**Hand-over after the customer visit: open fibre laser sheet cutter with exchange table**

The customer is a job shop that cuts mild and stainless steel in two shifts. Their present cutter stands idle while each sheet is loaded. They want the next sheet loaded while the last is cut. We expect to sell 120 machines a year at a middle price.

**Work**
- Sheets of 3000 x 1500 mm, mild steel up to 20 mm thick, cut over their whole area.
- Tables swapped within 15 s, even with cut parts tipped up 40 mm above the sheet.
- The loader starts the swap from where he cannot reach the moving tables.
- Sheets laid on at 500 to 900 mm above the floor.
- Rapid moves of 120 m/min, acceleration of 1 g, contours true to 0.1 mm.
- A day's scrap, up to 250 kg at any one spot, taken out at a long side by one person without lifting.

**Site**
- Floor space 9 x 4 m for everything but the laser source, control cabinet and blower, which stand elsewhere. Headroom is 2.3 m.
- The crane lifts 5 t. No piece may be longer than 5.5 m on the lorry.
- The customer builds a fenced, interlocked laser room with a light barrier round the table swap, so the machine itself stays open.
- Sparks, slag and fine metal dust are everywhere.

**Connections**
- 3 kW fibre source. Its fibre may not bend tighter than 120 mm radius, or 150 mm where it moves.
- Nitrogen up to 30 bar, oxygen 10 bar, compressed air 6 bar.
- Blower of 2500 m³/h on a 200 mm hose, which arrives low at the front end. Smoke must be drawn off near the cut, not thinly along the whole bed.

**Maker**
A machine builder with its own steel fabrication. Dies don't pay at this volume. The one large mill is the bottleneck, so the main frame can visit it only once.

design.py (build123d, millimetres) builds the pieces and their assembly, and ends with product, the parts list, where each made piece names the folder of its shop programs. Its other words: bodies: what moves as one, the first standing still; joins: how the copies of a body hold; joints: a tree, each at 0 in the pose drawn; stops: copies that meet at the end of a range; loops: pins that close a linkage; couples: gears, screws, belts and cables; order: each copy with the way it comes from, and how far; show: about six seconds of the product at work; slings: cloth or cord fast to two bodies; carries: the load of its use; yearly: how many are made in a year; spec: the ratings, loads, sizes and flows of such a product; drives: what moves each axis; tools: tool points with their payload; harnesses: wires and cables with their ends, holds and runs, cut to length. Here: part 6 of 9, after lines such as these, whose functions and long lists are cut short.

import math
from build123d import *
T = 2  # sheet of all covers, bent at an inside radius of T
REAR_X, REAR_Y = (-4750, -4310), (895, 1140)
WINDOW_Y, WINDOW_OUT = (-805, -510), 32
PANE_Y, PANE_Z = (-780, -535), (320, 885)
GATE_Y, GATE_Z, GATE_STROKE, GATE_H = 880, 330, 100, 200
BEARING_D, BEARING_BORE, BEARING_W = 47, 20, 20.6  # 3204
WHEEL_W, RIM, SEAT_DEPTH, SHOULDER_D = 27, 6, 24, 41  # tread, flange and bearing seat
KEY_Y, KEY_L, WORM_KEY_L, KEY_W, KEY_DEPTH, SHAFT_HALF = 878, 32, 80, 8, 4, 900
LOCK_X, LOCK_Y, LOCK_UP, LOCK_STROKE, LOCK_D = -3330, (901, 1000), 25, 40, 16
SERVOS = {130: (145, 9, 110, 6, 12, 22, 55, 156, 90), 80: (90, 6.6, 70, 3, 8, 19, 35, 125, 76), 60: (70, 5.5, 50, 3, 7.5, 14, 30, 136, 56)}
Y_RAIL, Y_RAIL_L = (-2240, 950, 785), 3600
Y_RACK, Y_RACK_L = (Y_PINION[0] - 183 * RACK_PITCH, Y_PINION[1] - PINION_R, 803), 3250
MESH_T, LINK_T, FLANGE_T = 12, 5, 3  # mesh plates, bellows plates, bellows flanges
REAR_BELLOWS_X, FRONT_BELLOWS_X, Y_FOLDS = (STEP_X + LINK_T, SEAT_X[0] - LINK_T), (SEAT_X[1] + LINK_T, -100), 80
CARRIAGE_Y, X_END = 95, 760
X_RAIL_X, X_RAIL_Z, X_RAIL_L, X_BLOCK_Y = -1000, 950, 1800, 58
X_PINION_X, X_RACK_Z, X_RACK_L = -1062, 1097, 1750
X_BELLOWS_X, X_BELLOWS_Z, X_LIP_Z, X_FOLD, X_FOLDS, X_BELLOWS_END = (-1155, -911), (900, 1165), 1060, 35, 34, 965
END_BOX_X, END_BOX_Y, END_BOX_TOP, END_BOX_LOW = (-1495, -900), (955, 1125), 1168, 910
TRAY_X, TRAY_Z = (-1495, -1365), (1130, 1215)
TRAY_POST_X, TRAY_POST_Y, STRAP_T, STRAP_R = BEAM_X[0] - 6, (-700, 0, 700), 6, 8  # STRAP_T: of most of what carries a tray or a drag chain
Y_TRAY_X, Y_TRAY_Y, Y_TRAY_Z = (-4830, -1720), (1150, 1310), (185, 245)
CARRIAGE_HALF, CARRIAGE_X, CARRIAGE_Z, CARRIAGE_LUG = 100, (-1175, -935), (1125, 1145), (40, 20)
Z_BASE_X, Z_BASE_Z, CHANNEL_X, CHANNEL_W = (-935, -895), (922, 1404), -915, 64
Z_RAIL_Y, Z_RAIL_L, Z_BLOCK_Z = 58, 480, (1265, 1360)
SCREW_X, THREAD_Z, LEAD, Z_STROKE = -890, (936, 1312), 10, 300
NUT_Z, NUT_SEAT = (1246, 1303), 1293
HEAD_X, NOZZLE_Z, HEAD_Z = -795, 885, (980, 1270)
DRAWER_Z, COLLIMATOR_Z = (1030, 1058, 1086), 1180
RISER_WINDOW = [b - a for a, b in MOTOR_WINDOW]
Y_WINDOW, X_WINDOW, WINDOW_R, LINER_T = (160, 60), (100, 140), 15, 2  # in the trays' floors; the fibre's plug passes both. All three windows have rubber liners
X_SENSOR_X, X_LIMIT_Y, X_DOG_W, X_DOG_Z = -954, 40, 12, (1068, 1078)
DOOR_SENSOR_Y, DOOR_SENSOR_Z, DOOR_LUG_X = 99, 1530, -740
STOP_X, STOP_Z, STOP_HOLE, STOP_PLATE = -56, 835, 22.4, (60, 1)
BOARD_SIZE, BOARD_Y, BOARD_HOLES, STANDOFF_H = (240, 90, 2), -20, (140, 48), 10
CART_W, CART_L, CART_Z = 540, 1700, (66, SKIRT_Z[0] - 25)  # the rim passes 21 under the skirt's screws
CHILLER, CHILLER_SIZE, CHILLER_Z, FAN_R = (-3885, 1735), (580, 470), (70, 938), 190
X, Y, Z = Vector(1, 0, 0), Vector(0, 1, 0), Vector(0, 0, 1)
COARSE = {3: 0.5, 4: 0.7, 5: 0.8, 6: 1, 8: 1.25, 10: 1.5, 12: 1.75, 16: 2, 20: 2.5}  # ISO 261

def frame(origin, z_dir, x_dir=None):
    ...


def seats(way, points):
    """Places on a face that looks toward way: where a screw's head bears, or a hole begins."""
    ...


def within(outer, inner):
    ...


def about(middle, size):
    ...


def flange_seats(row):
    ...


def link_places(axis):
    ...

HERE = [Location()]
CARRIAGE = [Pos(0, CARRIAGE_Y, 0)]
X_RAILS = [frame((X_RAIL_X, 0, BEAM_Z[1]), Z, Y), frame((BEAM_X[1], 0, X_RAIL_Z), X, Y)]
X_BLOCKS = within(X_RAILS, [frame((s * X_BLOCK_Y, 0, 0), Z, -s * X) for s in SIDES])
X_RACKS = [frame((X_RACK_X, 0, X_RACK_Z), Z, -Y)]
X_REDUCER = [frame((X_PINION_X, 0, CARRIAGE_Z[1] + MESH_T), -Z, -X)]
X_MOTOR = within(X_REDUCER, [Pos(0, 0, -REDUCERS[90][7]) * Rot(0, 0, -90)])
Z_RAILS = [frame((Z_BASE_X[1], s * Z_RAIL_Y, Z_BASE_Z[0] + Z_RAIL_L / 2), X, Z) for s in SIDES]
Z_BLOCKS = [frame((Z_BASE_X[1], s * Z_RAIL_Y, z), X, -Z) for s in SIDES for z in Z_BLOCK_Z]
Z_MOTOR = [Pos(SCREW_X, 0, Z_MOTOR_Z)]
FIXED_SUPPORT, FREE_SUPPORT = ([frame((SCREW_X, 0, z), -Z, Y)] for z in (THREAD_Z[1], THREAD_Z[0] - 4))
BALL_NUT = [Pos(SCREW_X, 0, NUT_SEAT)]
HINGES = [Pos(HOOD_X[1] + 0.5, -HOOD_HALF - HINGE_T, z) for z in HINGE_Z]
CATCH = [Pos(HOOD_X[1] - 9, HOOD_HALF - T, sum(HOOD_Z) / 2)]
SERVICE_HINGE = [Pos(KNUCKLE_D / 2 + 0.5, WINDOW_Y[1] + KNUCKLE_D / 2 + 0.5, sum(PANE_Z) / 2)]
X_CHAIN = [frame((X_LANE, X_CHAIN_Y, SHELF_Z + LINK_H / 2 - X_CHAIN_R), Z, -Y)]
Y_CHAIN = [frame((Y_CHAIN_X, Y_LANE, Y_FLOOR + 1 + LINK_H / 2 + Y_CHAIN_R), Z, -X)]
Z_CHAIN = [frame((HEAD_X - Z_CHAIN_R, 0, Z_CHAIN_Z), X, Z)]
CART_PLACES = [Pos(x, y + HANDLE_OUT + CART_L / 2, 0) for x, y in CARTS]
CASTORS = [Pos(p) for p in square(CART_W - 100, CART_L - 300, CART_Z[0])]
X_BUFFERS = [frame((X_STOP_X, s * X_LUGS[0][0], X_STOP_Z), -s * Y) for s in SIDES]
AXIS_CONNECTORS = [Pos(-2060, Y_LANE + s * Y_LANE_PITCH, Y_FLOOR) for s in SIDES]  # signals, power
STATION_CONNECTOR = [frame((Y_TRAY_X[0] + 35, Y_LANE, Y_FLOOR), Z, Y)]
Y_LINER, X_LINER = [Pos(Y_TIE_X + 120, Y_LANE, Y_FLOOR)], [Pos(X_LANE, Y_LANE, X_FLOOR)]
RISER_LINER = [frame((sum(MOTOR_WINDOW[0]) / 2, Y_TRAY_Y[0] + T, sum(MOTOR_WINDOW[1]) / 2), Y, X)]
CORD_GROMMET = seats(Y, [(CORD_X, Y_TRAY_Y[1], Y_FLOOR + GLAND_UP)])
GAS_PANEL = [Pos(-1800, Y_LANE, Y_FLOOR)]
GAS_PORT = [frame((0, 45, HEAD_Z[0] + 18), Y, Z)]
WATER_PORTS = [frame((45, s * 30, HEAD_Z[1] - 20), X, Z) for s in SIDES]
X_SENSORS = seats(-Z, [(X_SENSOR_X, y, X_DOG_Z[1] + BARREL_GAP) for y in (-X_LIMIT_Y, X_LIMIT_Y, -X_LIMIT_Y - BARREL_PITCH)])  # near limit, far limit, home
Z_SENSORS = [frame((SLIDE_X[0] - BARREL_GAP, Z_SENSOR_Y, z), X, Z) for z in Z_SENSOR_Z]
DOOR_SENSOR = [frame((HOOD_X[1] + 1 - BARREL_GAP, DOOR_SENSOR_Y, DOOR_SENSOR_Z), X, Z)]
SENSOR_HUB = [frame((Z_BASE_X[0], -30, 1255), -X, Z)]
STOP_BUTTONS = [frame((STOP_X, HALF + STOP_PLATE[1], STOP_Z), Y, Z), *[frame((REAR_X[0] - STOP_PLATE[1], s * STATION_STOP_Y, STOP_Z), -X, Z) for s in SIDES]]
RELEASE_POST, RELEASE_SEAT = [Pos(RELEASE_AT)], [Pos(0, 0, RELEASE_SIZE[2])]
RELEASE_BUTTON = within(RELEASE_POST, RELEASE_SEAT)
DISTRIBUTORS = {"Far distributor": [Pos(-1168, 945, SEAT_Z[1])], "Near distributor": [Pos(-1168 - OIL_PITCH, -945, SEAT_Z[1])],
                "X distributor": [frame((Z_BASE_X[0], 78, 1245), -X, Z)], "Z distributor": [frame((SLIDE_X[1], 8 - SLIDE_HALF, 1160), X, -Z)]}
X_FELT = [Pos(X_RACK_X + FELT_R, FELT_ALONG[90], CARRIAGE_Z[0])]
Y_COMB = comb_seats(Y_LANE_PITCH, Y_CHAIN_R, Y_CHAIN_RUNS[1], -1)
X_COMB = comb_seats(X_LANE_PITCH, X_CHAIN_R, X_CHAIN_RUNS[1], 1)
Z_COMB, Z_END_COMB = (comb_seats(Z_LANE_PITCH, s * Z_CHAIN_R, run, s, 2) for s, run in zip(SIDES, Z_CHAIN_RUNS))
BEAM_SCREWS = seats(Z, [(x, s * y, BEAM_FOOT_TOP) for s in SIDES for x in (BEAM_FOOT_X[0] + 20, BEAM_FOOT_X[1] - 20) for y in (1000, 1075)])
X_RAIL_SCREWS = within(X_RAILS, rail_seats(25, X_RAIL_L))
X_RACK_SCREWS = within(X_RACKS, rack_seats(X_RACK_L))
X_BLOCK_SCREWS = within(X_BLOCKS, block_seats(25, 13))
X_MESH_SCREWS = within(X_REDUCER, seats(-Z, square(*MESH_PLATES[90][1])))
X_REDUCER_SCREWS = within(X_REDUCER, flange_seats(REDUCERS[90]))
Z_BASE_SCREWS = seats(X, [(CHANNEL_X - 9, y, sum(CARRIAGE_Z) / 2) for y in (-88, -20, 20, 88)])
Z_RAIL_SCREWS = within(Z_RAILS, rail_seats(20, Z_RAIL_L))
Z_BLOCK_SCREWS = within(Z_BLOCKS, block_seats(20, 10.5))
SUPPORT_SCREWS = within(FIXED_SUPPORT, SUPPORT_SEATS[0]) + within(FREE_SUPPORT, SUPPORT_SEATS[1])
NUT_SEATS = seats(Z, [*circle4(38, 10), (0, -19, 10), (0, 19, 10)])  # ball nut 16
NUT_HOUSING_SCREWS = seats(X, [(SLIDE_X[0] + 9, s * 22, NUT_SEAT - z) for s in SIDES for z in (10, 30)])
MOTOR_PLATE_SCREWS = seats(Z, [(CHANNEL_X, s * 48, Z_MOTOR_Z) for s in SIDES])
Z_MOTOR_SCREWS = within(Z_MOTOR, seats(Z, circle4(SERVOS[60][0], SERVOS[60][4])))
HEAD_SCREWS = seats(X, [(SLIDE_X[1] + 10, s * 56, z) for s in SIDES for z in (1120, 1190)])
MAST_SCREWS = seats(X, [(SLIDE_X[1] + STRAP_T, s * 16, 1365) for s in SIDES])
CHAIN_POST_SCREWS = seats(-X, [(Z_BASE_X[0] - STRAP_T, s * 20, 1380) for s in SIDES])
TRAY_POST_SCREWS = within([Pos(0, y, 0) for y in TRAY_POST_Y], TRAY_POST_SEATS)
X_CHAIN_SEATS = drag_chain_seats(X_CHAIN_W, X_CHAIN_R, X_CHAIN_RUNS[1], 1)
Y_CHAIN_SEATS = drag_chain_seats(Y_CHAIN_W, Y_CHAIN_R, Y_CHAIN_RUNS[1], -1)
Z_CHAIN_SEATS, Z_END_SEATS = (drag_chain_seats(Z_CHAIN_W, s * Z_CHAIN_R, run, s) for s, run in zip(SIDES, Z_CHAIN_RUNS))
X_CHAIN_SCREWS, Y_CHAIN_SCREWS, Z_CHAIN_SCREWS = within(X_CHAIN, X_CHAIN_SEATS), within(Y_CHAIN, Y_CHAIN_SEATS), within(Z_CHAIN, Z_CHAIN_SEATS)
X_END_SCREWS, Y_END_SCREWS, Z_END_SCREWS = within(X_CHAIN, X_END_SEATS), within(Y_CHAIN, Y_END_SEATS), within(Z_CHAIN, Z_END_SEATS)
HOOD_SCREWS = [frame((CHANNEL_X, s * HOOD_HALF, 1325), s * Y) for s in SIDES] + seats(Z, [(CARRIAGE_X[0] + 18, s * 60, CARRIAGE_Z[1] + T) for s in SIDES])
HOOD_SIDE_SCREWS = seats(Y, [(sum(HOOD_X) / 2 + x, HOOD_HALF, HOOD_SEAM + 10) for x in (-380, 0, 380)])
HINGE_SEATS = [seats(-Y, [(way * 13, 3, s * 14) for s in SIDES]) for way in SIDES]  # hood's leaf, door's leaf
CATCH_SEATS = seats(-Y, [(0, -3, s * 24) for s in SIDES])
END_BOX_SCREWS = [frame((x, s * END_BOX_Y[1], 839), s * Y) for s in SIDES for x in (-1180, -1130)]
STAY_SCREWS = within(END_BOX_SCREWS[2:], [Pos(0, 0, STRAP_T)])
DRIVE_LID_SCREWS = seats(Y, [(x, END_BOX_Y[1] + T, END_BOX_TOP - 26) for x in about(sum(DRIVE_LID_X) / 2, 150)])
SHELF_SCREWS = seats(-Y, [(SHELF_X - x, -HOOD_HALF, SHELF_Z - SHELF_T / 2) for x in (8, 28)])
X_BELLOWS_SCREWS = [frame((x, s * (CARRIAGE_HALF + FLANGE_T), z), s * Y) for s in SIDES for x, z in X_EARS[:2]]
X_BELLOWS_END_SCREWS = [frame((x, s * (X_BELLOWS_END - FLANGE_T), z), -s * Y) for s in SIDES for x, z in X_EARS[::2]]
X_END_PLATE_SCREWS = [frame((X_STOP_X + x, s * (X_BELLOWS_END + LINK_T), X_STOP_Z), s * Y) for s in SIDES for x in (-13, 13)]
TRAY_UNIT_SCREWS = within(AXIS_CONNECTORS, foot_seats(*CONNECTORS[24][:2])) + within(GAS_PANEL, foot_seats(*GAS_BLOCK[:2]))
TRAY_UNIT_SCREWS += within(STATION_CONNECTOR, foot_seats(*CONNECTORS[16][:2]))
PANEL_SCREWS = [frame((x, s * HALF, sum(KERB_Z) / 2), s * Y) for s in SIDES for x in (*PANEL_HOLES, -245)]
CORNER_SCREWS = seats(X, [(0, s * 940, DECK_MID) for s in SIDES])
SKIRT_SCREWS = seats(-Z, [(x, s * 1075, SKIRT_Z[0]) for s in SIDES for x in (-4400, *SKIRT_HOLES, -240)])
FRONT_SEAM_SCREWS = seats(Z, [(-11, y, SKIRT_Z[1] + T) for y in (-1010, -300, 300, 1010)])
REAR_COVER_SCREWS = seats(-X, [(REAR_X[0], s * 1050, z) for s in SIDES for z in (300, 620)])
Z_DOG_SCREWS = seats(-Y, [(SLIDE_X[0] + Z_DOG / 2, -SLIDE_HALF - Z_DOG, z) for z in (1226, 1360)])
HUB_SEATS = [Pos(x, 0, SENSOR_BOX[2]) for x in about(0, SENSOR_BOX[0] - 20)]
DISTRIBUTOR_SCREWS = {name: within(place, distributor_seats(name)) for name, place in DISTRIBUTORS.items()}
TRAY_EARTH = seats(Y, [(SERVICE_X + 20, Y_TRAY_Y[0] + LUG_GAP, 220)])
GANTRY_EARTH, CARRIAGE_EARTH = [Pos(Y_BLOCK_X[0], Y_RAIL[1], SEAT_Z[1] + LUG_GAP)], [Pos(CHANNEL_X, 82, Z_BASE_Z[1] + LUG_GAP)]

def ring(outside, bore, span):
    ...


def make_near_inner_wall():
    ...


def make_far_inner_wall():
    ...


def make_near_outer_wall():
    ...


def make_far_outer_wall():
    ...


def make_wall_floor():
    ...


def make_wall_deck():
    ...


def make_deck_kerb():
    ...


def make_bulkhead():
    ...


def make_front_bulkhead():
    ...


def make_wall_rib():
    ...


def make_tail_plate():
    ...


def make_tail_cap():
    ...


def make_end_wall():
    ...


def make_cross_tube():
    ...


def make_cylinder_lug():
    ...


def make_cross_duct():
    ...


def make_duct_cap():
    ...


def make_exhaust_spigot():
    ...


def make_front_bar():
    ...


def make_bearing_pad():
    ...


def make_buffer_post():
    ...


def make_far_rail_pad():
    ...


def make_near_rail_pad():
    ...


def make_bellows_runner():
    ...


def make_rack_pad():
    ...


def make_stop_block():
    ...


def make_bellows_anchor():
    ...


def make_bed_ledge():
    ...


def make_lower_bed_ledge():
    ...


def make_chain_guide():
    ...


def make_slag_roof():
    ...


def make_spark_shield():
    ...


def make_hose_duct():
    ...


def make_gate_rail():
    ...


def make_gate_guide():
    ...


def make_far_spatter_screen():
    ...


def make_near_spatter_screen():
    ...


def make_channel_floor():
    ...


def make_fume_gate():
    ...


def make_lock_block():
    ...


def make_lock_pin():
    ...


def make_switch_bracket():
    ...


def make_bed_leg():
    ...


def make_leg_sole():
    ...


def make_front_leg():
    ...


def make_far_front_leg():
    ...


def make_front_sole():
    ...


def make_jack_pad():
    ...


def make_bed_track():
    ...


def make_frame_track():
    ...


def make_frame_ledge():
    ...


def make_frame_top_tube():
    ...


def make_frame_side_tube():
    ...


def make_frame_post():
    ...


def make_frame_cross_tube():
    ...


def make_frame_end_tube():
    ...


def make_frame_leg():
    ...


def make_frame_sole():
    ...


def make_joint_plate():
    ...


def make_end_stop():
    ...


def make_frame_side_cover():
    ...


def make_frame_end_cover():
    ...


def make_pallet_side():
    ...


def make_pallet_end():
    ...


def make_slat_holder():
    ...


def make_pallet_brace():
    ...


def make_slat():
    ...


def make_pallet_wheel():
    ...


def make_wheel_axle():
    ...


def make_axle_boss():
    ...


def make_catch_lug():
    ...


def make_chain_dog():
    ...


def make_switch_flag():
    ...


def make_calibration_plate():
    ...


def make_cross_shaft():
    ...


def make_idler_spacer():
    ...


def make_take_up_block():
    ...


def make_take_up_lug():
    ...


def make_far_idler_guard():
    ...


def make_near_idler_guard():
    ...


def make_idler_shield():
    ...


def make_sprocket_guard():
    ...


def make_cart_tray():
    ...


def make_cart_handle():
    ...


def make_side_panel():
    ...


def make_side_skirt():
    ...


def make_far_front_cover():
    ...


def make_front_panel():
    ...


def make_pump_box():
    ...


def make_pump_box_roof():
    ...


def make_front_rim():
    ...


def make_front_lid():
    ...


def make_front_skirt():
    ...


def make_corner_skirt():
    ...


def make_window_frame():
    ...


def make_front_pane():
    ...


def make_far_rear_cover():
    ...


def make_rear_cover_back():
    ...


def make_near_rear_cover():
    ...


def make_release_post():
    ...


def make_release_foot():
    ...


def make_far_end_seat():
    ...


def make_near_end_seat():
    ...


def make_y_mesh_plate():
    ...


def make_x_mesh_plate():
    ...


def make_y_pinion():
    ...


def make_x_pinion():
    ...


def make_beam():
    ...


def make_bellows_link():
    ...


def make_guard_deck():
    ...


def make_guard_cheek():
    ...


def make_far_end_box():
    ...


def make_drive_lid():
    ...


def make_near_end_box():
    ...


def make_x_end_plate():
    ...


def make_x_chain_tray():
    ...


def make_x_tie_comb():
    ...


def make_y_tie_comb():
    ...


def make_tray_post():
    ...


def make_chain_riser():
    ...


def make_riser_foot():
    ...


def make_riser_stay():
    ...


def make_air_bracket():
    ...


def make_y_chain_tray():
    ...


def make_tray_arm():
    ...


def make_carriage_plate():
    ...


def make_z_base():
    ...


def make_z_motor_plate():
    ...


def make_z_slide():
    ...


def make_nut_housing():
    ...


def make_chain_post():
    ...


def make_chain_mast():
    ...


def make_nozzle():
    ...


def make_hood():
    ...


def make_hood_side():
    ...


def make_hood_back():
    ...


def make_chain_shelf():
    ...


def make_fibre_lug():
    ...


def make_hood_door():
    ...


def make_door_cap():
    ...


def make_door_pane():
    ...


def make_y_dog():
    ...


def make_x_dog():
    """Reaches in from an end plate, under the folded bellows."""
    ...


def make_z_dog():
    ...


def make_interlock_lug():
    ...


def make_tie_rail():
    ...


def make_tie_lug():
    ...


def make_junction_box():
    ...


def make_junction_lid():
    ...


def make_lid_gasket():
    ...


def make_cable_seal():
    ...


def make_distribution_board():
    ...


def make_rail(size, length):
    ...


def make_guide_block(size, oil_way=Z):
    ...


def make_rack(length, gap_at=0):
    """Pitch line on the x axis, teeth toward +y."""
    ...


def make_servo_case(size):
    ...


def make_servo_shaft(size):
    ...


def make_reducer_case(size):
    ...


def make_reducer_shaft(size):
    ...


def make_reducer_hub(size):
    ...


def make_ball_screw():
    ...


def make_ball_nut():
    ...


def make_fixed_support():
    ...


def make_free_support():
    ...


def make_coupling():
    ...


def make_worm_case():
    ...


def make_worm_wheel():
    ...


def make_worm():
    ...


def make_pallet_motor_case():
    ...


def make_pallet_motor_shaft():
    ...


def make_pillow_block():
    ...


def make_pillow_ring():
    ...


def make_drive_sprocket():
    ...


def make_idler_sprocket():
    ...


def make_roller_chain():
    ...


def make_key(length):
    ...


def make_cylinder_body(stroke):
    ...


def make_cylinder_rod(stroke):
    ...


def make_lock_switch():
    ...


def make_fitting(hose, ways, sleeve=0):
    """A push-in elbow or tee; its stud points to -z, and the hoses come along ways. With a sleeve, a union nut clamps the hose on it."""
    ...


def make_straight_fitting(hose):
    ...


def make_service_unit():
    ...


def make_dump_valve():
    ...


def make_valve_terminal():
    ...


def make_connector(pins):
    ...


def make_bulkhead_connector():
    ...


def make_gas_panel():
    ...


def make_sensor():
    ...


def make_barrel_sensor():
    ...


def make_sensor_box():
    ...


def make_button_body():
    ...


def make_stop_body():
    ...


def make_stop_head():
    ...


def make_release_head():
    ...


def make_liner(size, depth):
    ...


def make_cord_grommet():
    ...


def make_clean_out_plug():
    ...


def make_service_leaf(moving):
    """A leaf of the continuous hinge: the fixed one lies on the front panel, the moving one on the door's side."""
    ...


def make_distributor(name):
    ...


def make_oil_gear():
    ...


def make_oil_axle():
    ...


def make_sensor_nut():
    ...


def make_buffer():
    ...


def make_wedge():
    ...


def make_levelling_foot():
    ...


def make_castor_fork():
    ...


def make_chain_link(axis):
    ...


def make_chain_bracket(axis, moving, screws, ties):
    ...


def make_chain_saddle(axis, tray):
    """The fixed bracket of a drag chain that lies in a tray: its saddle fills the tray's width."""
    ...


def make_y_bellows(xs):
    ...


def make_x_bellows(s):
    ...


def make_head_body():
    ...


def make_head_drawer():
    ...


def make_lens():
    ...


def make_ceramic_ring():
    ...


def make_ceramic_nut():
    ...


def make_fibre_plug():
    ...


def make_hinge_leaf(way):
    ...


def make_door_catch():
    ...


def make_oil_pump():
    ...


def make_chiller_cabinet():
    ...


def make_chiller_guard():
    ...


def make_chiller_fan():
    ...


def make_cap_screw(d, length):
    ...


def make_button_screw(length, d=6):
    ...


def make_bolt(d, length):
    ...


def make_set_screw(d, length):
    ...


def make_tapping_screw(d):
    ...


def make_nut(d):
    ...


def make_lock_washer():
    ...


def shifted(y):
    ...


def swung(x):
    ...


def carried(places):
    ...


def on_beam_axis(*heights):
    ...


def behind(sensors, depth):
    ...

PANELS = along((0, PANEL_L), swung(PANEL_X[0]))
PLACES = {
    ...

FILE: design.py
    "Y tie comb": HERE,
    "Air bracket": HERE,
    "Tray earth screw": TRAY_EARTH,
    "Y tray liner": Y_LINER,
    "Cord grommet": CORD_GROMMET,
    "Y chain end": Y_CHAIN,
    "Y chain end screw": Y_END_SCREWS,
    "Axis connector": AXIS_CONNECTORS[1:],
    "Signal connector": AXIS_CONNECTORS[:1],
    "Station connector": STATION_CONNECTOR,
    "Gas panel": GAS_PANEL,
    "Tray unit screw": TRAY_UNIT_SCREWS,
    "Y chain link": within(Y_CHAIN, link_places("Y")),
    "Y chain bracket": Y_CHAIN,
    "Y chain screw": Y_CHAIN_SCREWS,
    # Beam and X axis
    "Beam": HERE,
    "Beam screw": BEAM_SCREWS,
    "X rail": X_RAILS,
    "X rail screw": X_RAIL_SCREWS,
    "X rack": X_RACKS,
    "X rack screw": X_RACK_SCREWS,
    "X buffer": X_BUFFERS,
    "X end plate": shifted(X_BELLOWS_END + LINK_T / 2),
    "X dog": swung(X_SENSOR_X),
    "X end plate screw": X_END_PLATE_SCREWS,
    "Near X bellows": HERE,
    "Far X bellows": HERE,
    "X bellows end screw": X_BELLOWS_END_SCREWS,
    "Near end box": HERE,
    "Far end box": HERE,
    "End box screw": END_BOX_SCREWS[:2],
    "Drive lid": HERE,
    "Drive lid screw": DRIVE_LID_SCREWS,
    "X chain tray": HERE,
    "X tie comb": HERE,
    "X chain end": X_CHAIN,
    "X chain end screw": X_END_SCREWS,
    "Tray post": [Pos(0, y, 0) for y in TRAY_POST_Y],
    "Tray post screw": TRAY_POST_SCREWS,
    "Chain riser": HERE,
    "Riser stay": HERE,
    "Stay screw": STAY_SCREWS,
    "X tray liner": X_LINER,
    "Riser liner": RISER_LINER,
    "Riser foot": HERE,
    "X chain link": within(X_CHAIN, link_places("X")),
    "X chain bracket": X_CHAIN,
    "X chain screw": X_CHAIN_SCREWS,
    # Carriage
    "X block": carried(X_BLOCKS[:2]),
    "Near front block": carried(X_BLOCKS[2:3]),
    "Far front block": carried(X_BLOCKS[3:]),
    "X block screw": carried(X_BLOCK_SCREWS),
    "Carriage plate": CARRIAGE,
    "X mesh plate": carried(X_REDUCER),
    "X mesh screw": carried(X_MESH_SCREWS),
    "X reducer case": carried(X_REDUCER),
    "X reducer shaft": carried(X_REDUCER),
    "X reducer hub": carried(X_REDUCER),
    "X reducer screw": carried(X_REDUCER_SCREWS),
    "X motor case": carried(X_MOTOR),
    "X motor shaft": carried(X_MOTOR),
    "X motor screw": carried(within(X_MOTOR, flange_seats(SERVOS[80]))),
    "X pinion": carried(X_REDUCER),
    "X oil gear": carried(X_FELT),
    "X bellows screw": carried(X_BELLOWS_SCREWS),
    "Z base": CARRIAGE,
    "Z base screw": carried(Z_BASE_SCREWS),
    "X sensor": carried(X_SENSORS),
    "X sensor nut": carried(behind(X_SENSORS, CARRIAGE_Z[1] - X_SENSORS[0].position.Z)),
    "Z sensor": carried(Z_SENSORS),
    "Z sensor nut": carried(behind(Z_SENSORS, Z_SENSORS[0].position.X - Z_BASE_X[0])),
    "Sensor box": carried(SENSOR_HUB),
    "Sensor box screw": carried(within(SENSOR_HUB, HUB_SEATS)),
    "Carriage earth screw": carried(CARRIAGE_EARTH),
    "X distributor": carried(DISTRIBUTORS["X distributor"]),
    "X distributor screw": carried(DISTRIBUTOR_SCREWS["X distributor"]),
    "X oil axle": carried(X_FELT),
    "Z rail": carried(Z_RAILS),
    "Z rail screw": carried(Z_RAIL_SCREWS),
    "Fixed support": carried(FIXED_SUPPORT),
    "Fixed support rings": carried(FIXED_SUPPORT),
    "Bearing lock nut": carried(FIXED_SUPPORT),
    "Free support": carried(FREE_SUPPORT),
    "Free support bearing": carried(FREE_SUPPORT),
    "Support screw": carried(SUPPORT_SCREWS),
    "Ball screw": carried([Pos(SCREW_X, 0, 0)]),
    "Lower bumper": carried([Pos(SCREW_X, 0, NUT_Z[0] - Z_STROKE - 4)]),
    "Upper bumper": carried([Pos(SCREW_X, 0, NUT_Z[1])]),
    "Coupling": carried([Pos(SCREW_X, 0, THREAD_Z[1] + 47)]),
    "Z motor plate": CARRIAGE,
    "Motor plate screw": carried(MOTOR_PLATE_SCREWS),
    "Z motor case": carried(within(Z_MOTOR, [frame((0, 0, 0), -Z, -Y)])),
    "Z motor shaft": carried(within(Z_MOTOR, [frame((0, 0, 0), -Z, -Y)])),
    "Z motor screw": carried(Z_MOTOR_SCREWS),
    "Chain post": CARRIAGE,
    "Chain post screw": carried(CHAIN_POST_SCREWS),
    "Z chain bracket": carried(Z_CHAIN),
    "Z chain screw": carried(Z_CHAIN_SCREWS),
    "Z chain link": carried(within(Z_CHAIN, link_places("Z"))),
    # Z slide and cutting head
    "Z block": carried(Z_BLOCKS),
    "Z block screw": carried(Z_BLOCK_SCREWS),
    "Z slide": CARRIAGE,
    "Ball nut": carried(BALL_NUT),
    "Ball nut screw": carried(within(BALL_NUT, NUT_SEATS)),
    "Nut housing": CARRIAGE,
    "Nut housing screw": carried(NUT_HOUSING_SCREWS),
    "Chain mast": CARRIAGE,
    "Mast screw": carried(MAST_SCREWS),
    "Z chain end": carried(Z_CHAIN),
    "Z chain end screw": carried(Z_END_SCREWS),
    "Z dog": CARRIAGE,
    "Z dog screw": carried(Z_DOG_SCREWS),
    "Z distributor": carried(DISTRIBUTORS["Z distributor"]),
    "Z distributor screw": carried(DISTRIBUTOR_SCREWS["Z distributor"]),
    "Head body": on_beam_axis(0),
    "Head drawer": on_beam_axis(*DRAWER_Z),
    "Protective window": on_beam_axis(*DRAWER_Z[:2], HEAD_Z[1] - 17),
    "Lens": on_beam_axis(DRAWER_Z[2], COLLIMATOR_Z),
    "Ceramic ring": on_beam_axis(NOZZLE_Z),
    "Ceramic lock ring": on_beam_axis(NOZZLE_Z),
    "Nozzle": on_beam_axis(NOZZLE_Z),
    "Fibre plug": on_beam_axis(HEAD_Z[1] + 45),
    "Gas elbow": within(on_beam_axis(0), GAS_PORT),
    "Water elbow": within(on_beam_axis(0), WATER_PORTS),
    "Head screw": carried(HEAD_SCREWS),
    # Hood
    "Hood": CARRIAGE,
    "Hood side": CARRIAGE,
    "Hood side screw": carried(HOOD_SIDE_SCREWS),
    "Hood back": CARRIAGE,
    "Chain shelf": HERE,
    "Shelf screw": carried(SHELF_SCREWS),
    "Fibre lug": HERE,
    "Interlock lug": CARRIAGE,
    "Door interlock": carried(DOOR_SENSOR),
    "Interlock nut": carried(behind(DOOR_SENSOR, DOOR_SENSOR[0].position.X - DOOR_LUG_X)),
    "Hood screw": carried(HOOD_SCREWS),
    "Hood door": CARRIAGE,
    "Door cap": CARRIAGE,
    "Door pane": CARRIAGE,
    "Hinge leaf": carried(HINGES),
    "Door leaf": carried(HINGES),
    "Hinge screw": carried(within(HINGES, HINGE_SEATS[0])),
    "Door screw": carried(within(HINGES, HINGE_SEATS[1])),
    "Door catch": carried(CATCH),
    "Catch screw": carried(within(CATCH, CATCH_SEATS)),
    # Cladding
    "Side panel": PANELS,
    "Side skirt": PANELS,
    "Far front cover": HERE,
    "Front panel": HERE,
    "Pump box": HERE,
    "Pump box roof": HERE,
    "Front rim": HERE,
    "Front lid": HERE,
    "Front skirt": HERE,
    "Corner skirt": HERE,
    "Window frame": HERE,
    "Front pane": HERE,
    "Service hinge leaf": SERVICE_HINGE,
    "Service door leaf": SERVICE_HINGE,
    "Service door catch": seats(X, [(0, WINDOW_Y[0] + 18, sum(PANE_Z) / 2)]),
    "Stop body": STOP_BUTTONS,
    "Stop head": STOP_BUTTONS,
    "Stop nut": behind(STOP_BUTTONS, STOP_PLATE[1] + T),
    "Release foot": RELEASE_POST,
    "Release post": RELEASE_POST,
    "Release body": RELEASE_BUTTON,
    "Release head": RELEASE_BUTTON,
    "Release nut": behind(RELEASE_BUTTON, T),
    "Near rear cover": HERE,
    "Far rear cover": HERE,
    "Rear cover back": swung(REAR_X[0] + T / 2),
    "Cladding screw": PANEL_SCREWS + CORNER_SCREWS + SKIRT_SCREWS + REAR_COVER_SCREWS,
    "Front seam screw": FRONT_SEAM_SCREWS,
    # Scrap carts and chiller
    "Cart tray": CART_PLACES,
    "Cart handle": CART_PLACES,
    "Castor fork": within(CART_PLACES, CASTORS),
    "Castor wheel": within(within(CART_PLACES, CASTORS), seats(X, [(0, 0, 25 - CART_Z[0])])),
    "Chiller cabinet": [Pos(CHILLER)],
    "Chiller fan guard": [Pos(*CHILLER, CHILLER_Z[1])],
    "Chiller fan": [Pos(*CHILLER, CHILLER_Z[1])],
    "Chiller switch": seats(X, [(CHILLER[0] + CHILLER_SIZE[0] / 2, CHILLER[1] + 160, 820)]),
}

if __name__ == "__main__":
    def placed(name, piece):
        return [place * piece for place in PLACES[name]]

    assembly = Compound(children=[
        *placed("Wall floor", make_wall_floor()),  # Wall floor

        *placed("Near inner wall", make_near_inner_wall()),  # Near inner wall
        *placed("Far inner wall", make_far_inner_wall()),  # Far inner wall
        *placed("Near outer wall", make_near_outer_wall()),  # Near outer wall
        *placed("Far outer wall", make_far_outer_wall()),  # Far outer wall
        *placed("Wall deck", make_wall_deck()),  # Wall deck
        *placed("Deck kerb", make_deck_kerb()),  # Deck kerb
        *placed("Bulkhead", make_bulkhead()),  # Bulkhead
        *placed("Front bulkhead", make_front_bulkhead()),  # Front bulkhead
        *placed("Wall rib", make_wall_rib()),  # Wall rib
        *placed("Tail plate", make_tail_plate()),  # Tail plate
        *placed("Tail cap", make_tail_cap()),  # Tail cap
        *placed("Cross tube", make_cross_tube()),  # Cross tube
        *placed("End wall", make_end_wall()),  # End wall
        *placed("Cross duct", make_cross_duct()),  # Cross duct
        *placed("Duct cap", make_duct_cap()),  # Duct cap
        *placed("Channel floor", make_channel_floor()),  # Channel floor
        *placed("Channel floor screw", make_button_screw(12)),  # Channel floor screw
        *placed("Exhaust spigot", make_exhaust_spigot()),  # Exhaust spigot
        *placed("Front bar", make_front_bar()),  # Front bar
        *placed("Bearing pad", make_bearing_pad()),  # Bearing pad
        *placed("Buffer post", make_buffer_post()),  # Buffer post
        *placed("Near rail pad", make_near_rail_pad()),  # Near rail pad
        *placed("Far rail pad", make_far_rail_pad()),  # Far rail pad
        *placed("Rack pad", make_rack_pad()),  # Rack pad
        *placed("Stop block", make_stop_block()),  # Stop block
        *placed("Bellows anchor", make_bellows_anchor()),  # Bellows anchor
        *placed("Bellows runner", make_bellows_runner()),  # Bellows runner
        *placed("Bed ledge", make_bed_ledge()),  # Bed ledge
        *placed("Lower bed ledge", make_lower_bed_ledge()),  # Lower bed ledge
        *placed("Chain guide", make_chain_guide()),  # Chain guide
        *placed("Slag roof", make_slag_roof()),  # Slag roof
        *placed("Spark shield", make_spark_shield()),  # Spark shield
        *placed("Lock block", make_lock_block()),  # Lock block
        *placed("Cylinder lug", make_cylinder_lug()),  # Cylinder lug
        *placed("Hose duct", make_hose_duct()),  # Hose duct
        *placed("Take-up lug", make_take_up_lug()),  # Take-up lug
        *placed("Idler shield", make_idler_shield()),  # Idler shield
        *placed("Gate rail", make_gate_rail()),  # Gate rail
        *placed("Y dog", make_y_dog()),  # Y dog
        *placed("Tie rail", make_tie_rail()),  # Tie rail
        *placed("Tie lug", make_tie_lug()),  # Tie lug
        *placed("Bed leg", make_bed_leg()),  # Bed leg
        *placed("Leg sole", make_leg_sole()),  # Leg sole
        *placed("Front leg", make_front_leg()),  # Front leg
        *placed("Far front leg", make_far_front_leg()),  # Far front leg
        *placed("Front sole", make_front_sole()),  # Front sole
        *placed("Jack pad", make_jack_pad()),  # Jack pad
        *placed("Jack screw", make_set_screw(20, 40)),  # Jack screw
        *placed("Levelling wedge", make_wedge()),  # Levelling wedge
        *placed("Oil pump", make_oil_pump()),  # Oil pump
        *placed("Pump screw", make_cap_screw(6, 12)),  # Pump screw
        *placed("Clean-out plug", make_clean_out_plug()),  # Clean-out plug
        *placed("Gate guide", make_gate_guide()),  # Gate guide
        *placed("Fume gate", make_fume_gate()),  # Fume gate
        *placed("Gate cylinder", make_cylinder_body(GATE_STROKE)),  # Gate cylinder
        *placed("Gate cylinder rod", make_cylinder_rod(GATE_STROKE)),  # Gate cylinder rod
        *placed("Gate cylinder screw", make_bolt(6, 16)),  # Gate cylinder screw
        *placed("Gate screw", make_bolt(8, 12)),  # Gate screw
        *placed("Near spatter screen", make_near_spatter_screen()),  # Near spatter screen
        *placed("Far spatter screen", make_far_spatter_screen()),  # Far spatter screen
        *placed("Screen screw", make_button_screw(12)),  # Screen screw
        *placed("Lock cylinder", make_cylinder_body(LOCK_STROKE)),  # Lock cylinder
        *placed("Lock cylinder rod", make_cylinder_rod(LOCK_STROKE)),  # Lock cylinder rod
        *placed("Lock pin", make_lock_pin()),  # Lock pin
        *placed("Lock screw", make_cap_screw(5, 100)),  # Lock screw
        *placed("Lock switch", make_lock_switch()),  # Lock switch
        *placed("Air service unit", make_service_unit()),  # Air service unit
        *placed("Service unit screw", make_cap_screw(5, 12)),  # Service unit screw
        *placed("Dump valve", make_dump_valve()),  # Dump valve
        *placed("Supply elbow", make_fitting(8, [X])),  # Supply elbow
        *placed("Supply fitting", make_straight_fitting(8)),  # Supply fitting
        *placed("Valve terminal", make_valve_terminal()),  # Valve terminal
        *placed("Valve terminal screw", make_cap_screw(5, 30)),  # Valve terminal screw
        *placed("Gate elbow", make_fitting(6, [X])),  # Gate elbow
        *placed("Gate tee", make_fitting(6, [X, -X])),  # Gate tee
        *placed("Lock elbow", make_fitting(6, [X])),  # Lock elbow
        *placed("Switch bracket", make_switch_bracket()),  # Switch bracket
        *placed("Switch bracket screw", make_cap_screw(8, 20)),  # Switch bracket screw
        *placed("Pallet sensor", make_sensor()),  # Pallet sensor
        *placed("Pallet sensor nut", make_sensor_nut()),  # Pallet sensor nut
        *placed("Junction box", make_junction_box()),  # Junction box
        *placed("Junction box screw", make_cap_screw(5, 10)),  # Junction box screw
        *placed("Cable seal", make_cable_seal()),  # Cable seal
        *placed("Board standoff", ring(4.2, 3, (0, STANDOFF_H))),  # Board standoff
        *placed("Distribution board", make_distribution_board()),  # Distribution board
        *placed("Board screw", make_cap_screw(3, 8)),  # Board screw
        *placed("Control connector", make_bulkhead_connector()),  # Control connector
        *placed("Control connector screw", make_tapping_screw(4.2)),  # Control connector screw
        *placed("Bed earth screw", make_bolt(6, 12)),  # Bed earth screw
        *placed("Earth lock washer", make_lock_washer()),  # Earth lock washer
        *placed("Junction lid", make_junction_lid()),  # Junction lid
        *placed("Lid gasket", make_lid_gasket()),  # Lid gasket
        *placed("Lid screw", make_tapping_screw(4.2)),  # Lid screw
        *placed("Frame cross tube", make_frame_cross_tube()),  # Frame cross tube
        *placed("Frame post", make_frame_post()),  # Frame post
        *placed("Frame side tube", make_frame_side_tube()),  # Frame side tube
        *placed("Frame top tube", make_frame_top_tube()),  # Frame top tube
        *placed("Frame end tube", make_frame_end_tube()),  # Frame end tube
        *placed("Frame ledge", make_frame_ledge()),  # Frame ledge
        *placed("Frame leg", make_frame_leg()),  # Frame leg
        *placed("Frame sole", make_frame_sole()),  # Frame sole
        *placed("Joint plate", make_joint_plate()),  # Joint plate
        *placed("End stop", make_end_stop()),  # End stop
        *placed("End buffer", make_buffer()),  # End buffer
        *placed("Frame bolt", make_bolt(12, 25)),  # Frame bolt
        *placed("Levelling foot", make_levelling_foot()),  # Levelling foot
        *placed("Foot nut", make_nut(20)),  # Foot nut
        *placed("Bed track", make_bed_track()),  # Bed track
        *placed("Frame track", make_frame_track()),  # Frame track
        *placed("Frame side cover", make_frame_side_cover()),  # Frame side cover
        *placed("Frame end cover", make_frame_end_cover()),  # Frame end cover
        *placed("Frame cover screw", make_button_screw(8, 4)),  # Frame cover screw
        *placed("Pallet side", make_pallet_side()),  # Pallet side
        *placed("Pallet end", make_pallet_end()),  # Pallet end
        *placed("Pallet brace", make_pallet_brace()),  # Pallet brace
        *placed("Slat holder", make_slat_holder()),  # Slat holder
        *placed("Chain dog", make_chain_dog()),  # Chain dog
        *placed("Catch lug", make_catch_lug()),  # Catch lug
        *placed("Axle boss", make_axle_boss()),  # Axle boss
        *placed("Switch flag", make_switch_flag()),  # Switch flag
        *placed("Calibration plate", make_calibration_plate()),  # Calibration plate
        *placed("Slat", make_slat()),  # Slat
        *placed("Pallet wheel", make_pallet_wheel()),  # Pallet wheel
        *placed("Wheel bearing outer", ring(BEARING_D, 29.1, (SEAT_DEPTH - BEARING_W, SEAT_DEPTH))),  # Wheel bearing outer
        *placed("Wheel bearing inner", ring(29, BEARING_BORE, (SEAT_DEPTH - BEARING_W, SEAT_DEPTH))),  # Wheel bearing inner
        *placed("Wheel axle", make_wheel_axle()),  # Wheel axle
        *placed("Cross shaft", make_cross_shaft()),  # Cross shaft
        *placed("Shaft key", make_key(KEY_L)),  # Shaft key
        *placed("Worm box key", make_key(WORM_KEY_L)),  # Worm box key
        *placed("Worm box case", make_worm_case()),  # Worm box case
        *placed("Worm box wheel", make_worm_wheel()),  # Worm box wheel
        *placed("Worm box worm", make_worm()),  # Worm box worm
        *placed("Worm box bolt", make_bolt(8, 25)),  # Worm box bolt
        *placed("Pallet motor case", make_pallet_motor_case()),  # Pallet motor case
        *placed("Pallet motor shaft", make_pallet_motor_shaft()),  # Pallet motor shaft
        *placed("Pallet motor bolt", make_bolt(8, 20)),  # Pallet motor bolt
        *placed("Pallet connector", make_connector(6)),  # Pallet connector
        *placed("Connector screw", make_cap_screw(5, 10)),  # Connector screw
        *placed("Pillow block", make_pillow_block()),  # Pillow block
        *placed("Pillow block ring", make_pillow_ring()),  # Pillow block ring
        *placed("Pillow set screw", make_set_screw(6, 6)),  # Pillow set screw
        *placed("Pillow block bolt", make_bolt(10, 35)),  # Pillow block bolt
        *placed("Drive sprocket", make_drive_sprocket()),  # Drive sprocket
        *placed("Sprocket set screw", make_set_screw(8, 25)),  # Sprocket set screw
        *placed("Idler sprocket", make_idler_sprocket()),  # Idler sprocket
        *placed("Idler inner ring", ring(24, 16.2, about(0, 18))),  # Idler inner ring
        *placed("Idler spacer", make_idler_spacer()),  # Idler spacer
        *placed("Idler bolt", make_bolt(16, 65)),  # Idler bolt
        *placed("Take-up block", make_take_up_block()),  # Take-up block
        *placed("Take-up screw", make_bolt(10, 80)),  # Take-up screw
        *placed("Take-up nut", make_nut(10)),  # Take-up nut
        *placed("Near idler guard", make_near_idler_guard()),  # Near idler guard
        *placed("Far idler guard", make_far_idler_guard()),  # Far idler guard
        *placed("Idler guard screw", make_button_screw(12)),  # Idler guard screw
        *placed("Sprocket guard", make_sprocket_guard()),  # Sprocket guard
        *placed("Sprocket guard screw", make_button_screw(12)),  # Sprocket guard screw
        *placed("Roller chain", make_roller_chain()),  # Roller chain
        *placed("Pallet buffer", make_buffer()),  # Pallet buffer
        *placed("Y rail", make_rail(30, Y_RAIL_L)),  # Y rail
        *placed("Y rail screw", make_cap_screw(8, 25)),  # Y rail screw
        *placed("Y block", make_guide_block(30)),  # Y block
        *placed("Y block screw", make_cap_screw(8, 25)),  # Y block screw
        *placed("Y rack", make_rack(Y_RACK_L)),  # Y rack
        *placed("Y rack screw", make_cap_screw(6, 30)),  # Y rack screw
        *placed("Y buffer", make_buffer()),  # Y buffer
        *placed("Rear Y bellows", make_y_bellows(REAR_BELLOWS_X)),  # Rear Y bellows
        *placed("Front Y bellows", make_y_bellows(FRONT_BELLOWS_X)),  # Front Y bellows
        *placed("Anchor screw", make_cap_screw(5, 8)),  # Anchor screw
        *placed("Near end seat", make_near_end_seat()),  # Near end seat
        *placed("Far end seat", make_far_end_seat()),  # Far end seat
        *placed("Y sensor", make_barrel_sensor()),  # Y sensor
        *placed("Y sensor nut", make_sensor_nut()),  # Y sensor nut
        *placed("Gantry earth screw", make_bolt(6, 12)),  # Gantry earth screw
        *placed("Near distributor", make_distributor("Near distributor")),  # Near distributor
        *placed("Near distributor screw", make_cap_screw(5, 25)),  # Near distributor screw
        *placed("Far distributor", make_distributor("Far distributor")),  # Far distributor
        *placed("Far distributor screw", make_cap_screw(5, 25)),  # Far distributor screw
        *placed("Y oil axle", make_oil_axle()),  # Y oil axle
        *placed("Y mesh plate", make_y_mesh_plate()),  # Y mesh plate
        *placed("Y mesh screw", make_cap_screw(8, 30)),  # Y mesh screw
        *placed("Y jack screw", make_set_screw(6, 16)),  # Y jack screw
        *placed("Y reducer case", make_reducer_case(115)),  # Y reducer case
        *placed("Y reducer shaft", make_reducer_shaft(115)),  # Y reducer shaft
        *placed("Y reducer hub", make_reducer_hub(115)),  # Y reducer hub
        *placed("Y reducer screw", make_cap_screw(8, 20)),  # Y reducer screw
        *placed("Y motor case", make_servo_case(130)),  # Y motor case
        *placed("Y motor shaft", make_servo_shaft(130)),  # Y motor shaft
        *placed("Y motor screw", make_cap_screw(8, 25)),  # Y motor screw
        *placed("Y pinion", make_y_pinion()),  # Y pinion
        *placed("Y oil gear", make_oil_gear()),  # Y oil gear
        *placed("Bellows link", make_bellows_link()),  # Bellows link
        *placed("Link screw", make_button_screw(16)),  # Link screw
        *placed("Y bellows screw", make_cap_screw(5, 10)),  # Y bellows screw
        *placed("Guard deck", make_guard_deck()),  # Guard deck
        *placed("Guard cheek", make_guard_cheek()),  # Guard cheek
        *placed("Tray arm", make_tray_arm()),  # Tray arm
        *placed("Tray arm screw", make_bolt(8, 20)),  # Tray arm screw
        *placed("Y chain tray", make_y_chain_tray()),  # Y chain tray
        *placed("Y tie comb", make_y_tie_comb()),  # Y tie comb
        *placed("Air bracket", make_air_bracket()),  # Air bracket
        *placed("Tray earth screw", make_bolt(6, 12)),  # Tray earth screw
        *placed("Y tray liner", make_liner(Y_WINDOW, 2 * T)),  # Y tray liner
        *placed("Cord grommet", make_cord_grommet()),  # Cord grommet
        *placed("Y chain end", make_chain_saddle("Y", Y_TRAY_Y)),  # Y chain end
        *placed("Y chain end screw", make_button_screw(10, 4)),  # Y chain end screw
        *placed("Axis connector", make_connector(24)),  # Axis connector
        *placed("Signal connector", make_connector(64)),  # Signal connector
        *placed("Station connector", make_connector(16)),  # Station connector
        *placed("Gas panel", make_gas_panel()),  # Gas panel
        *placed("Tray unit screw", make_tapping_screw(4.2)),  # Tray unit screw
        *placed("Y chain link", make_chain_link("Y")),  # Y chain link
        *placed("Y chain bracket", make_chain_bracket("Y", True, Y_CHAIN_SEATS, Y_COMB)),  # Y chain bracket
        *placed("Y chain screw", make_button_screw(16)),  # Y chain screw
        *placed("Beam", make_beam()),  # Beam
        *placed("Beam screw", make_cap_screw(12, 45)),  # Beam screw
        *placed("X rail", make_rail(25, X_RAIL_L)),  # X rail
        *placed("X rail screw", make_cap_screw(6, 25)),  # X rail screw
        *placed("X rack", make_rack(X_RACK_L, -CARRIAGE_Y)),  # X rack
        *placed("X rack screw", make_cap_screw(6, 30)),  # X rack screw
        *placed("X buffer", make_buffer()),  # X buffer
        *placed("X end plate", make_x_end_plate()),  # X end plate
        *placed("X dog", make_x_dog()),  # X dog
        *placed("X end plate screw", make_cap_screw(6, 16)),  # X end plate screw
        *placed("Near X bellows", make_x_bellows(-1)),  # Near X bellows
        *placed("Far X bellows", make_x_bellows(1)),  # Far X bellows
        *placed("X bellows end screw", make_cap_screw(5, 8)),  # X bellows end screw
        *placed("Near end box", make_near_end_box()),  # Near end box
        *placed("Far end box", make_far_end_box()),  # Far end box
        *placed("End box screw", make_button_screw(16)),  # End box screw
        *placed("Drive lid", make_drive_lid()),  # Drive lid
        *placed("Drive lid screw", make_tapping_screw(4.2)),  # Drive lid screw
        *placed("X chain tray", make_x_chain_tray()),  # X chain tray
        *placed("X tie comb", make_x_tie_comb()),  # X tie comb
        *placed("X chain end", make_chain_saddle("X", TRAY_X)),  # X chain end
        *placed("X chain end screw", make_button_screw(10, 4)),  # X chain end screw
        *placed("Tray post", make_tray_post()),  # Tray post
        *placed("Tray post screw", make_bolt(8, 20)),  # Tray post screw
        *placed("Chain riser", make_chain_riser()),  # Chain riser
        *placed("Riser stay", make_riser_stay()),  # Riser stay
        *placed("Stay screw", make_button_screw(20)),  # Stay screw
        *placed("X tray liner", make_liner(X_WINDOW, 2 * T)),  # X tray liner
        *placed("Riser liner", make_liner(RISER_WINDOW, Y_TRAY_Y[0] - END_BOX_Y[1] + 3 * T)),  # Riser liner
        *placed("Riser foot", make_riser_foot()),  # Riser foot
        *placed("X chain link", make_chain_link("X")),  # X chain link
        *placed("X chain bracket", make_chain_bracket("X", True, X_CHAIN_SEATS, X_COMB)),  # X chain bracket
        *placed("X chain screw", make_button_screw(16)),  # X chain screw
        *placed("X block", make_guide_block(25)),  # X block
        *placed("Near front block", make_guide_block(25, Y)),  # Near front block
        *placed("Far front block", make_guide_block(25, -Y)),  # Far front block
        *placed("X block screw", make_cap_screw(6, 20)),  # X block screw
        *placed("Carriage plate", make_carriage_plate()),  # Carriage plate
        *placed("X mesh plate", make_x_mesh_plate()),  # X mesh plate
        *placed("X mesh screw", make_cap_screw(6, 25)),  # X mesh screw
        *placed("X reducer case", make_reducer_case(90)),  # X reducer case
        *placed("X reducer shaft", make_reducer_shaft(90)),  # X reducer shaft
        *placed("X reducer hub", make_reducer_hub(90)),  # X reducer hub
        *placed("X reducer screw", make_cap_screw(6, 16)),  # X reducer screw
        *placed("X motor case", make_servo_case(80)),  # X motor case
        *placed("X motor shaft", make_servo_shaft(80)),  # X motor shaft
        *placed("X motor screw", make_cap_screw(6, 16)),  # X motor screw
        *placed("X pinion", make_x_pinion()),  # X pinion
        *placed("X oil gear", make_oil_gear()),  # X oil gear
        *placed("X bellows screw", make_cap_screw(5, 12)),  # X bellows screw
        *placed("Z base", make_z_base()),  # Z base
        *placed("Z base screw", make_cap_screw(8, 30)),  # Z base screw
        *placed("X sensor", make_barrel_sensor()),  # X sensor
        *placed("X sensor nut", make_sensor_nut()),  # X sensor nut
        *placed("Z sensor", make_barrel_sensor()),  # Z sensor
        *placed("Z sensor nut", make_sensor_nut()),  # Z sensor nut
        *placed("Sensor box", make_sensor_box()),  # Sensor box
        *placed("Sensor box screw", make_cap_screw(4, 30)),  # Sensor box screw
        *placed("Carriage earth screw", make_bolt(6, 12)),  # Carriage earth screw
        *placed("X distributor", make_distributor("X distributor")),  # X distributor
        *placed("X distributor screw", make_cap_screw(5, 25)),  # X distributor screw
        *placed("X oil axle", make_oil_axle()),  # X oil axle
        *placed("Z rail", make_rail(20, Z_RAIL_L)),  # Z rail
        *placed("Z rail screw", make_cap_screw(5, 20)),  # Z rail screw
        *placed("Fixed support", make_fixed_support()),  # Fixed support
        *placed("Fixed support rings", ring(19.8, 12, (-34, 0))),  # Fixed support rings
        *placed("Bearing lock nut", ring(22, 12, (-44, -34))),  # Bearing lock nut
        *placed("Free support", make_free_support()),  # Free support
        *placed("Free support bearing", ring(26, 10, about(0, 8))),  # Free support bearing
        *placed("Support screw", make_cap_screw(6, 50)),  # Support screw
        *placed("Ball screw", make_ball_screw()),  # Ball screw
        *placed("Lower bumper", ring(32, 17, (0, 4))),  # Lower bumper
        *placed("Upper bumper", ring(28, 21, (0, 11))),  # Upper bumper
        *placed("Coupling", make_coupling()),  # Coupling
        *placed("Z motor plate", make_z_motor_plate()),  # Z motor plate
        *placed("Motor plate screw", make_cap_screw(8, 30)),  # Motor plate screw
        *placed("Z motor case", make_servo_case(60)),  # Z motor case
        *placed("Z motor shaft", make_servo_shaft(60)),  # Z motor shaft
        *placed("Z motor screw", make_cap_screw(5, 20)),  # Z motor screw
        *placed("Chain post", make_chain_post()),  # Chain post
        *placed("Chain post screw", make_cap_screw(6, 16)),  # Chain post screw
        *placed("Z chain link", make_chain_link("Z")),  # Z chain link
        *placed("Z chain bracket", make_chain_bracket("Z", False, Z_CHAIN_SEATS, Z_COMB)),  # Z chain bracket
        *placed("Z chain screw", make_button_screw(16)),  # Z chain screw
        *placed("Z block", make_guide_block(20)),  # Z block
        *placed("Z block screw", make_cap_screw(5, 16)),  # Z block screw
        *placed("Z slide", make_z_slide()),  # Z slide
        *placed("Ball nut", make_ball_nut()),  # Ball nut
        *placed("Ball nut screw", make_cap_screw(5, 20)),  # Ball nut screw
        *placed("Nut housing", make_nut_housing()),  # Nut housing
        *placed("Nut housing screw", make_cap_screw(6, 20)),  # Nut housing screw
        *placed("Chain mast", make_chain_mast()),  # Chain mast
        *placed("Mast screw", make_cap_screw(6, 16)),  # Mast screw
        *placed("Z chain end", make_chain_bracket("Z", True, Z_END_SEATS, Z_END_COMB)),  # Z chain end
        *placed("Z chain end screw", make_button_screw(16)),  # Z chain end screw
        *placed("Z dog", make_z_dog()),  # Z dog
        *placed("Z dog screw", make_cap_screw(5, 20)),  # Z dog screw
        *placed("Z distributor", make_distributor("Z distributor")),  # Z distributor
        *placed("Z distributor screw", make_cap_screw(5, 25)),  # Z distributor screw
        *placed("Head body", make_head_body()),  # Head body
        *placed("Head drawer", make_head_drawer()),  # Head drawer
        *placed("Protective window", ring(37, 0, (0, 7))),  # Protective window
        *placed("Lens", make_lens()),  # Lens
        *placed("Ceramic ring", make_ceramic_ring()),  # Ceramic ring
        *placed("Ceramic lock ring", make_ceramic_nut()),  # Ceramic lock ring
        *placed("Nozzle", make_nozzle()),  # Nozzle
        *placed("Fibre plug", make_fibre_plug()),  # Fibre plug
        *placed("Gas elbow", make_fitting(10, [X], 7.5)),  # Gas elbow
        *placed("Water elbow", make_fitting(8, [X])),  # Water elbow
        *placed("Head screw", make_cap_screw(6, 25)),  # Head screw
        *placed("Hood", make_hood()),  # Hood
        *placed("Hood side", make_hood_side()),  # Hood side
        *placed("Hood side screw", make_tapping_screw(4.2)),  # Hood side screw
        *placed("Hood back", make_hood_back()),  # Hood back
        *placed("Chain shelf", make_chain_shelf()),  # Chain shelf
        *placed("Shelf screw", make_button_screw(10, 4)),  # Shelf screw
        *placed("Fibre lug", make_fibre_lug()),  # Fibre lug
        *placed("Interlock lug", make_interlock_lug()),  # Interlock lug
        *placed("Door interlock", make_barrel_sensor()),  # Door interlock
        *placed("Interlock nut", make_sensor_nut()),  # Interlock nut
        *placed("Hood screw", make_button_screw(12)),  # Hood screw
        *placed("Hood door", make_hood_door()),  # Hood door
        *placed("Door cap", make_door_cap()),  # Door cap
        *placed("Door pane", make_door_pane()),  # Door pane
        *placed("Hinge leaf", make_hinge_leaf(-1)),  # Hinge leaf
        *placed("Door leaf", make_hinge_leaf(1)),  # Door leaf
        *placed("Hinge screw", make_tapping_screw(3.5)),  # Hinge screw
        *placed("Door screw", make_tapping_screw(3.5)),  # Door screw
        *placed("Door catch", make_door_catch()),  # Door catch
        *placed("Catch screw", make_tapping_screw(3.5)),  # Catch screw
        *placed("Side panel", make_side_panel()),  # Side panel
        *placed("Side skirt", make_side_skirt()),  # Side skirt
        *placed("Far front cover", make_far_front_cover()),  # Far front cover
        *placed("Front panel", make_front_panel()),  # Front panel
        *placed("Pump box", make_pump_box()),  # Pump box
        *placed("Pump box roof", make_pump_box_roof()),  # Pump box roof
        *placed("Front rim", make_front_rim()),  # Front rim
        *placed("Front lid", make_front_lid()),  # Front lid
        *placed("Front skirt", make_front_skirt()),  # Front skirt
        *placed("Corner skirt", make_corner_skirt()),  # Corner skirt
        *placed("Window frame", make_window_frame()),  # Window frame
        *placed("Front pane", make_front_pane()),  # Front pane
        *placed("Service hinge leaf", make_service_leaf(False)),  # Service hinge leaf
        *placed("Service door leaf", make_service_leaf(True)),  # Service door leaf
        *placed("Service door catch", ring(20, 0, (0, WINDOW_OUT - T))),  # Service door catch
        *placed("Stop body", make_stop_body()),  # Stop body
        *placed("Stop head", make_stop_head()),  # Stop head
        *placed("Stop nut", ring(29, 22, (-6, 0))),  # Stop nut
        *placed("Release foot", make_release_foot()),  # Release foot
        *placed("Release post", make_release_post()),  # Release post
        *placed("Release body", make_button_body()),  # Release body
        *placed("Release head", make_release_head()),  # Release head
        *placed("Release nut", ring(29, 22, (-6, 0))),  # Release nut
        *placed("Near rear cover", make_near_rear_cover()),  # Near rear cover
        *placed("Far rear cover", make_far_rear_cover()),  # Far rear cover
        *placed("Rear cover back", make_rear_cover_back()),  # Rear cover back
        *placed("Cladding screw", make_button_screw(12)),  # Cladding screw
        *placed("Front seam screw", make_tapping_screw(4.2)),  # Front seam screw
        *placed("Cart tray", make_cart_tray()),  # Cart tray
        *placed("Cart handle", make_cart_handle()),  # Cart handle
        *placed("Castor fork", make_castor_fork()),  # Castor fork
        *placed("Castor wheel", ring(50, 8.2, about(0, 24))),  # Castor wheel
        *placed("Chiller cabinet", make_chiller_cabinet()),  # Chiller cabinet
        *placed("Chiller fan guard", make_chiller_guard()),  # Chiller fan guard
        *placed("Chiller fan", make_chiller_fan()),  # Chiller fan
        *placed("Chiller switch", ring(44, 0, (0, 18))),  # Chiller switch
    ])


def made(folder, material, finish, **more):
    return {"folder": folder, "material": material, "finish": finish, **more}


def unit(name, material, finish, grams, **more):
    return {"bought": name, "material": material, "finish": finish, "grams": grams, **more}


def tapped(places, d, depth, pitch=None):
    return [{"male": False, "d": d, "pitch": pitch or COARSE[d], "from": tuple(p.position), "to": tuple((p * Pos(0, 0, -depth)).position)} for p in places]
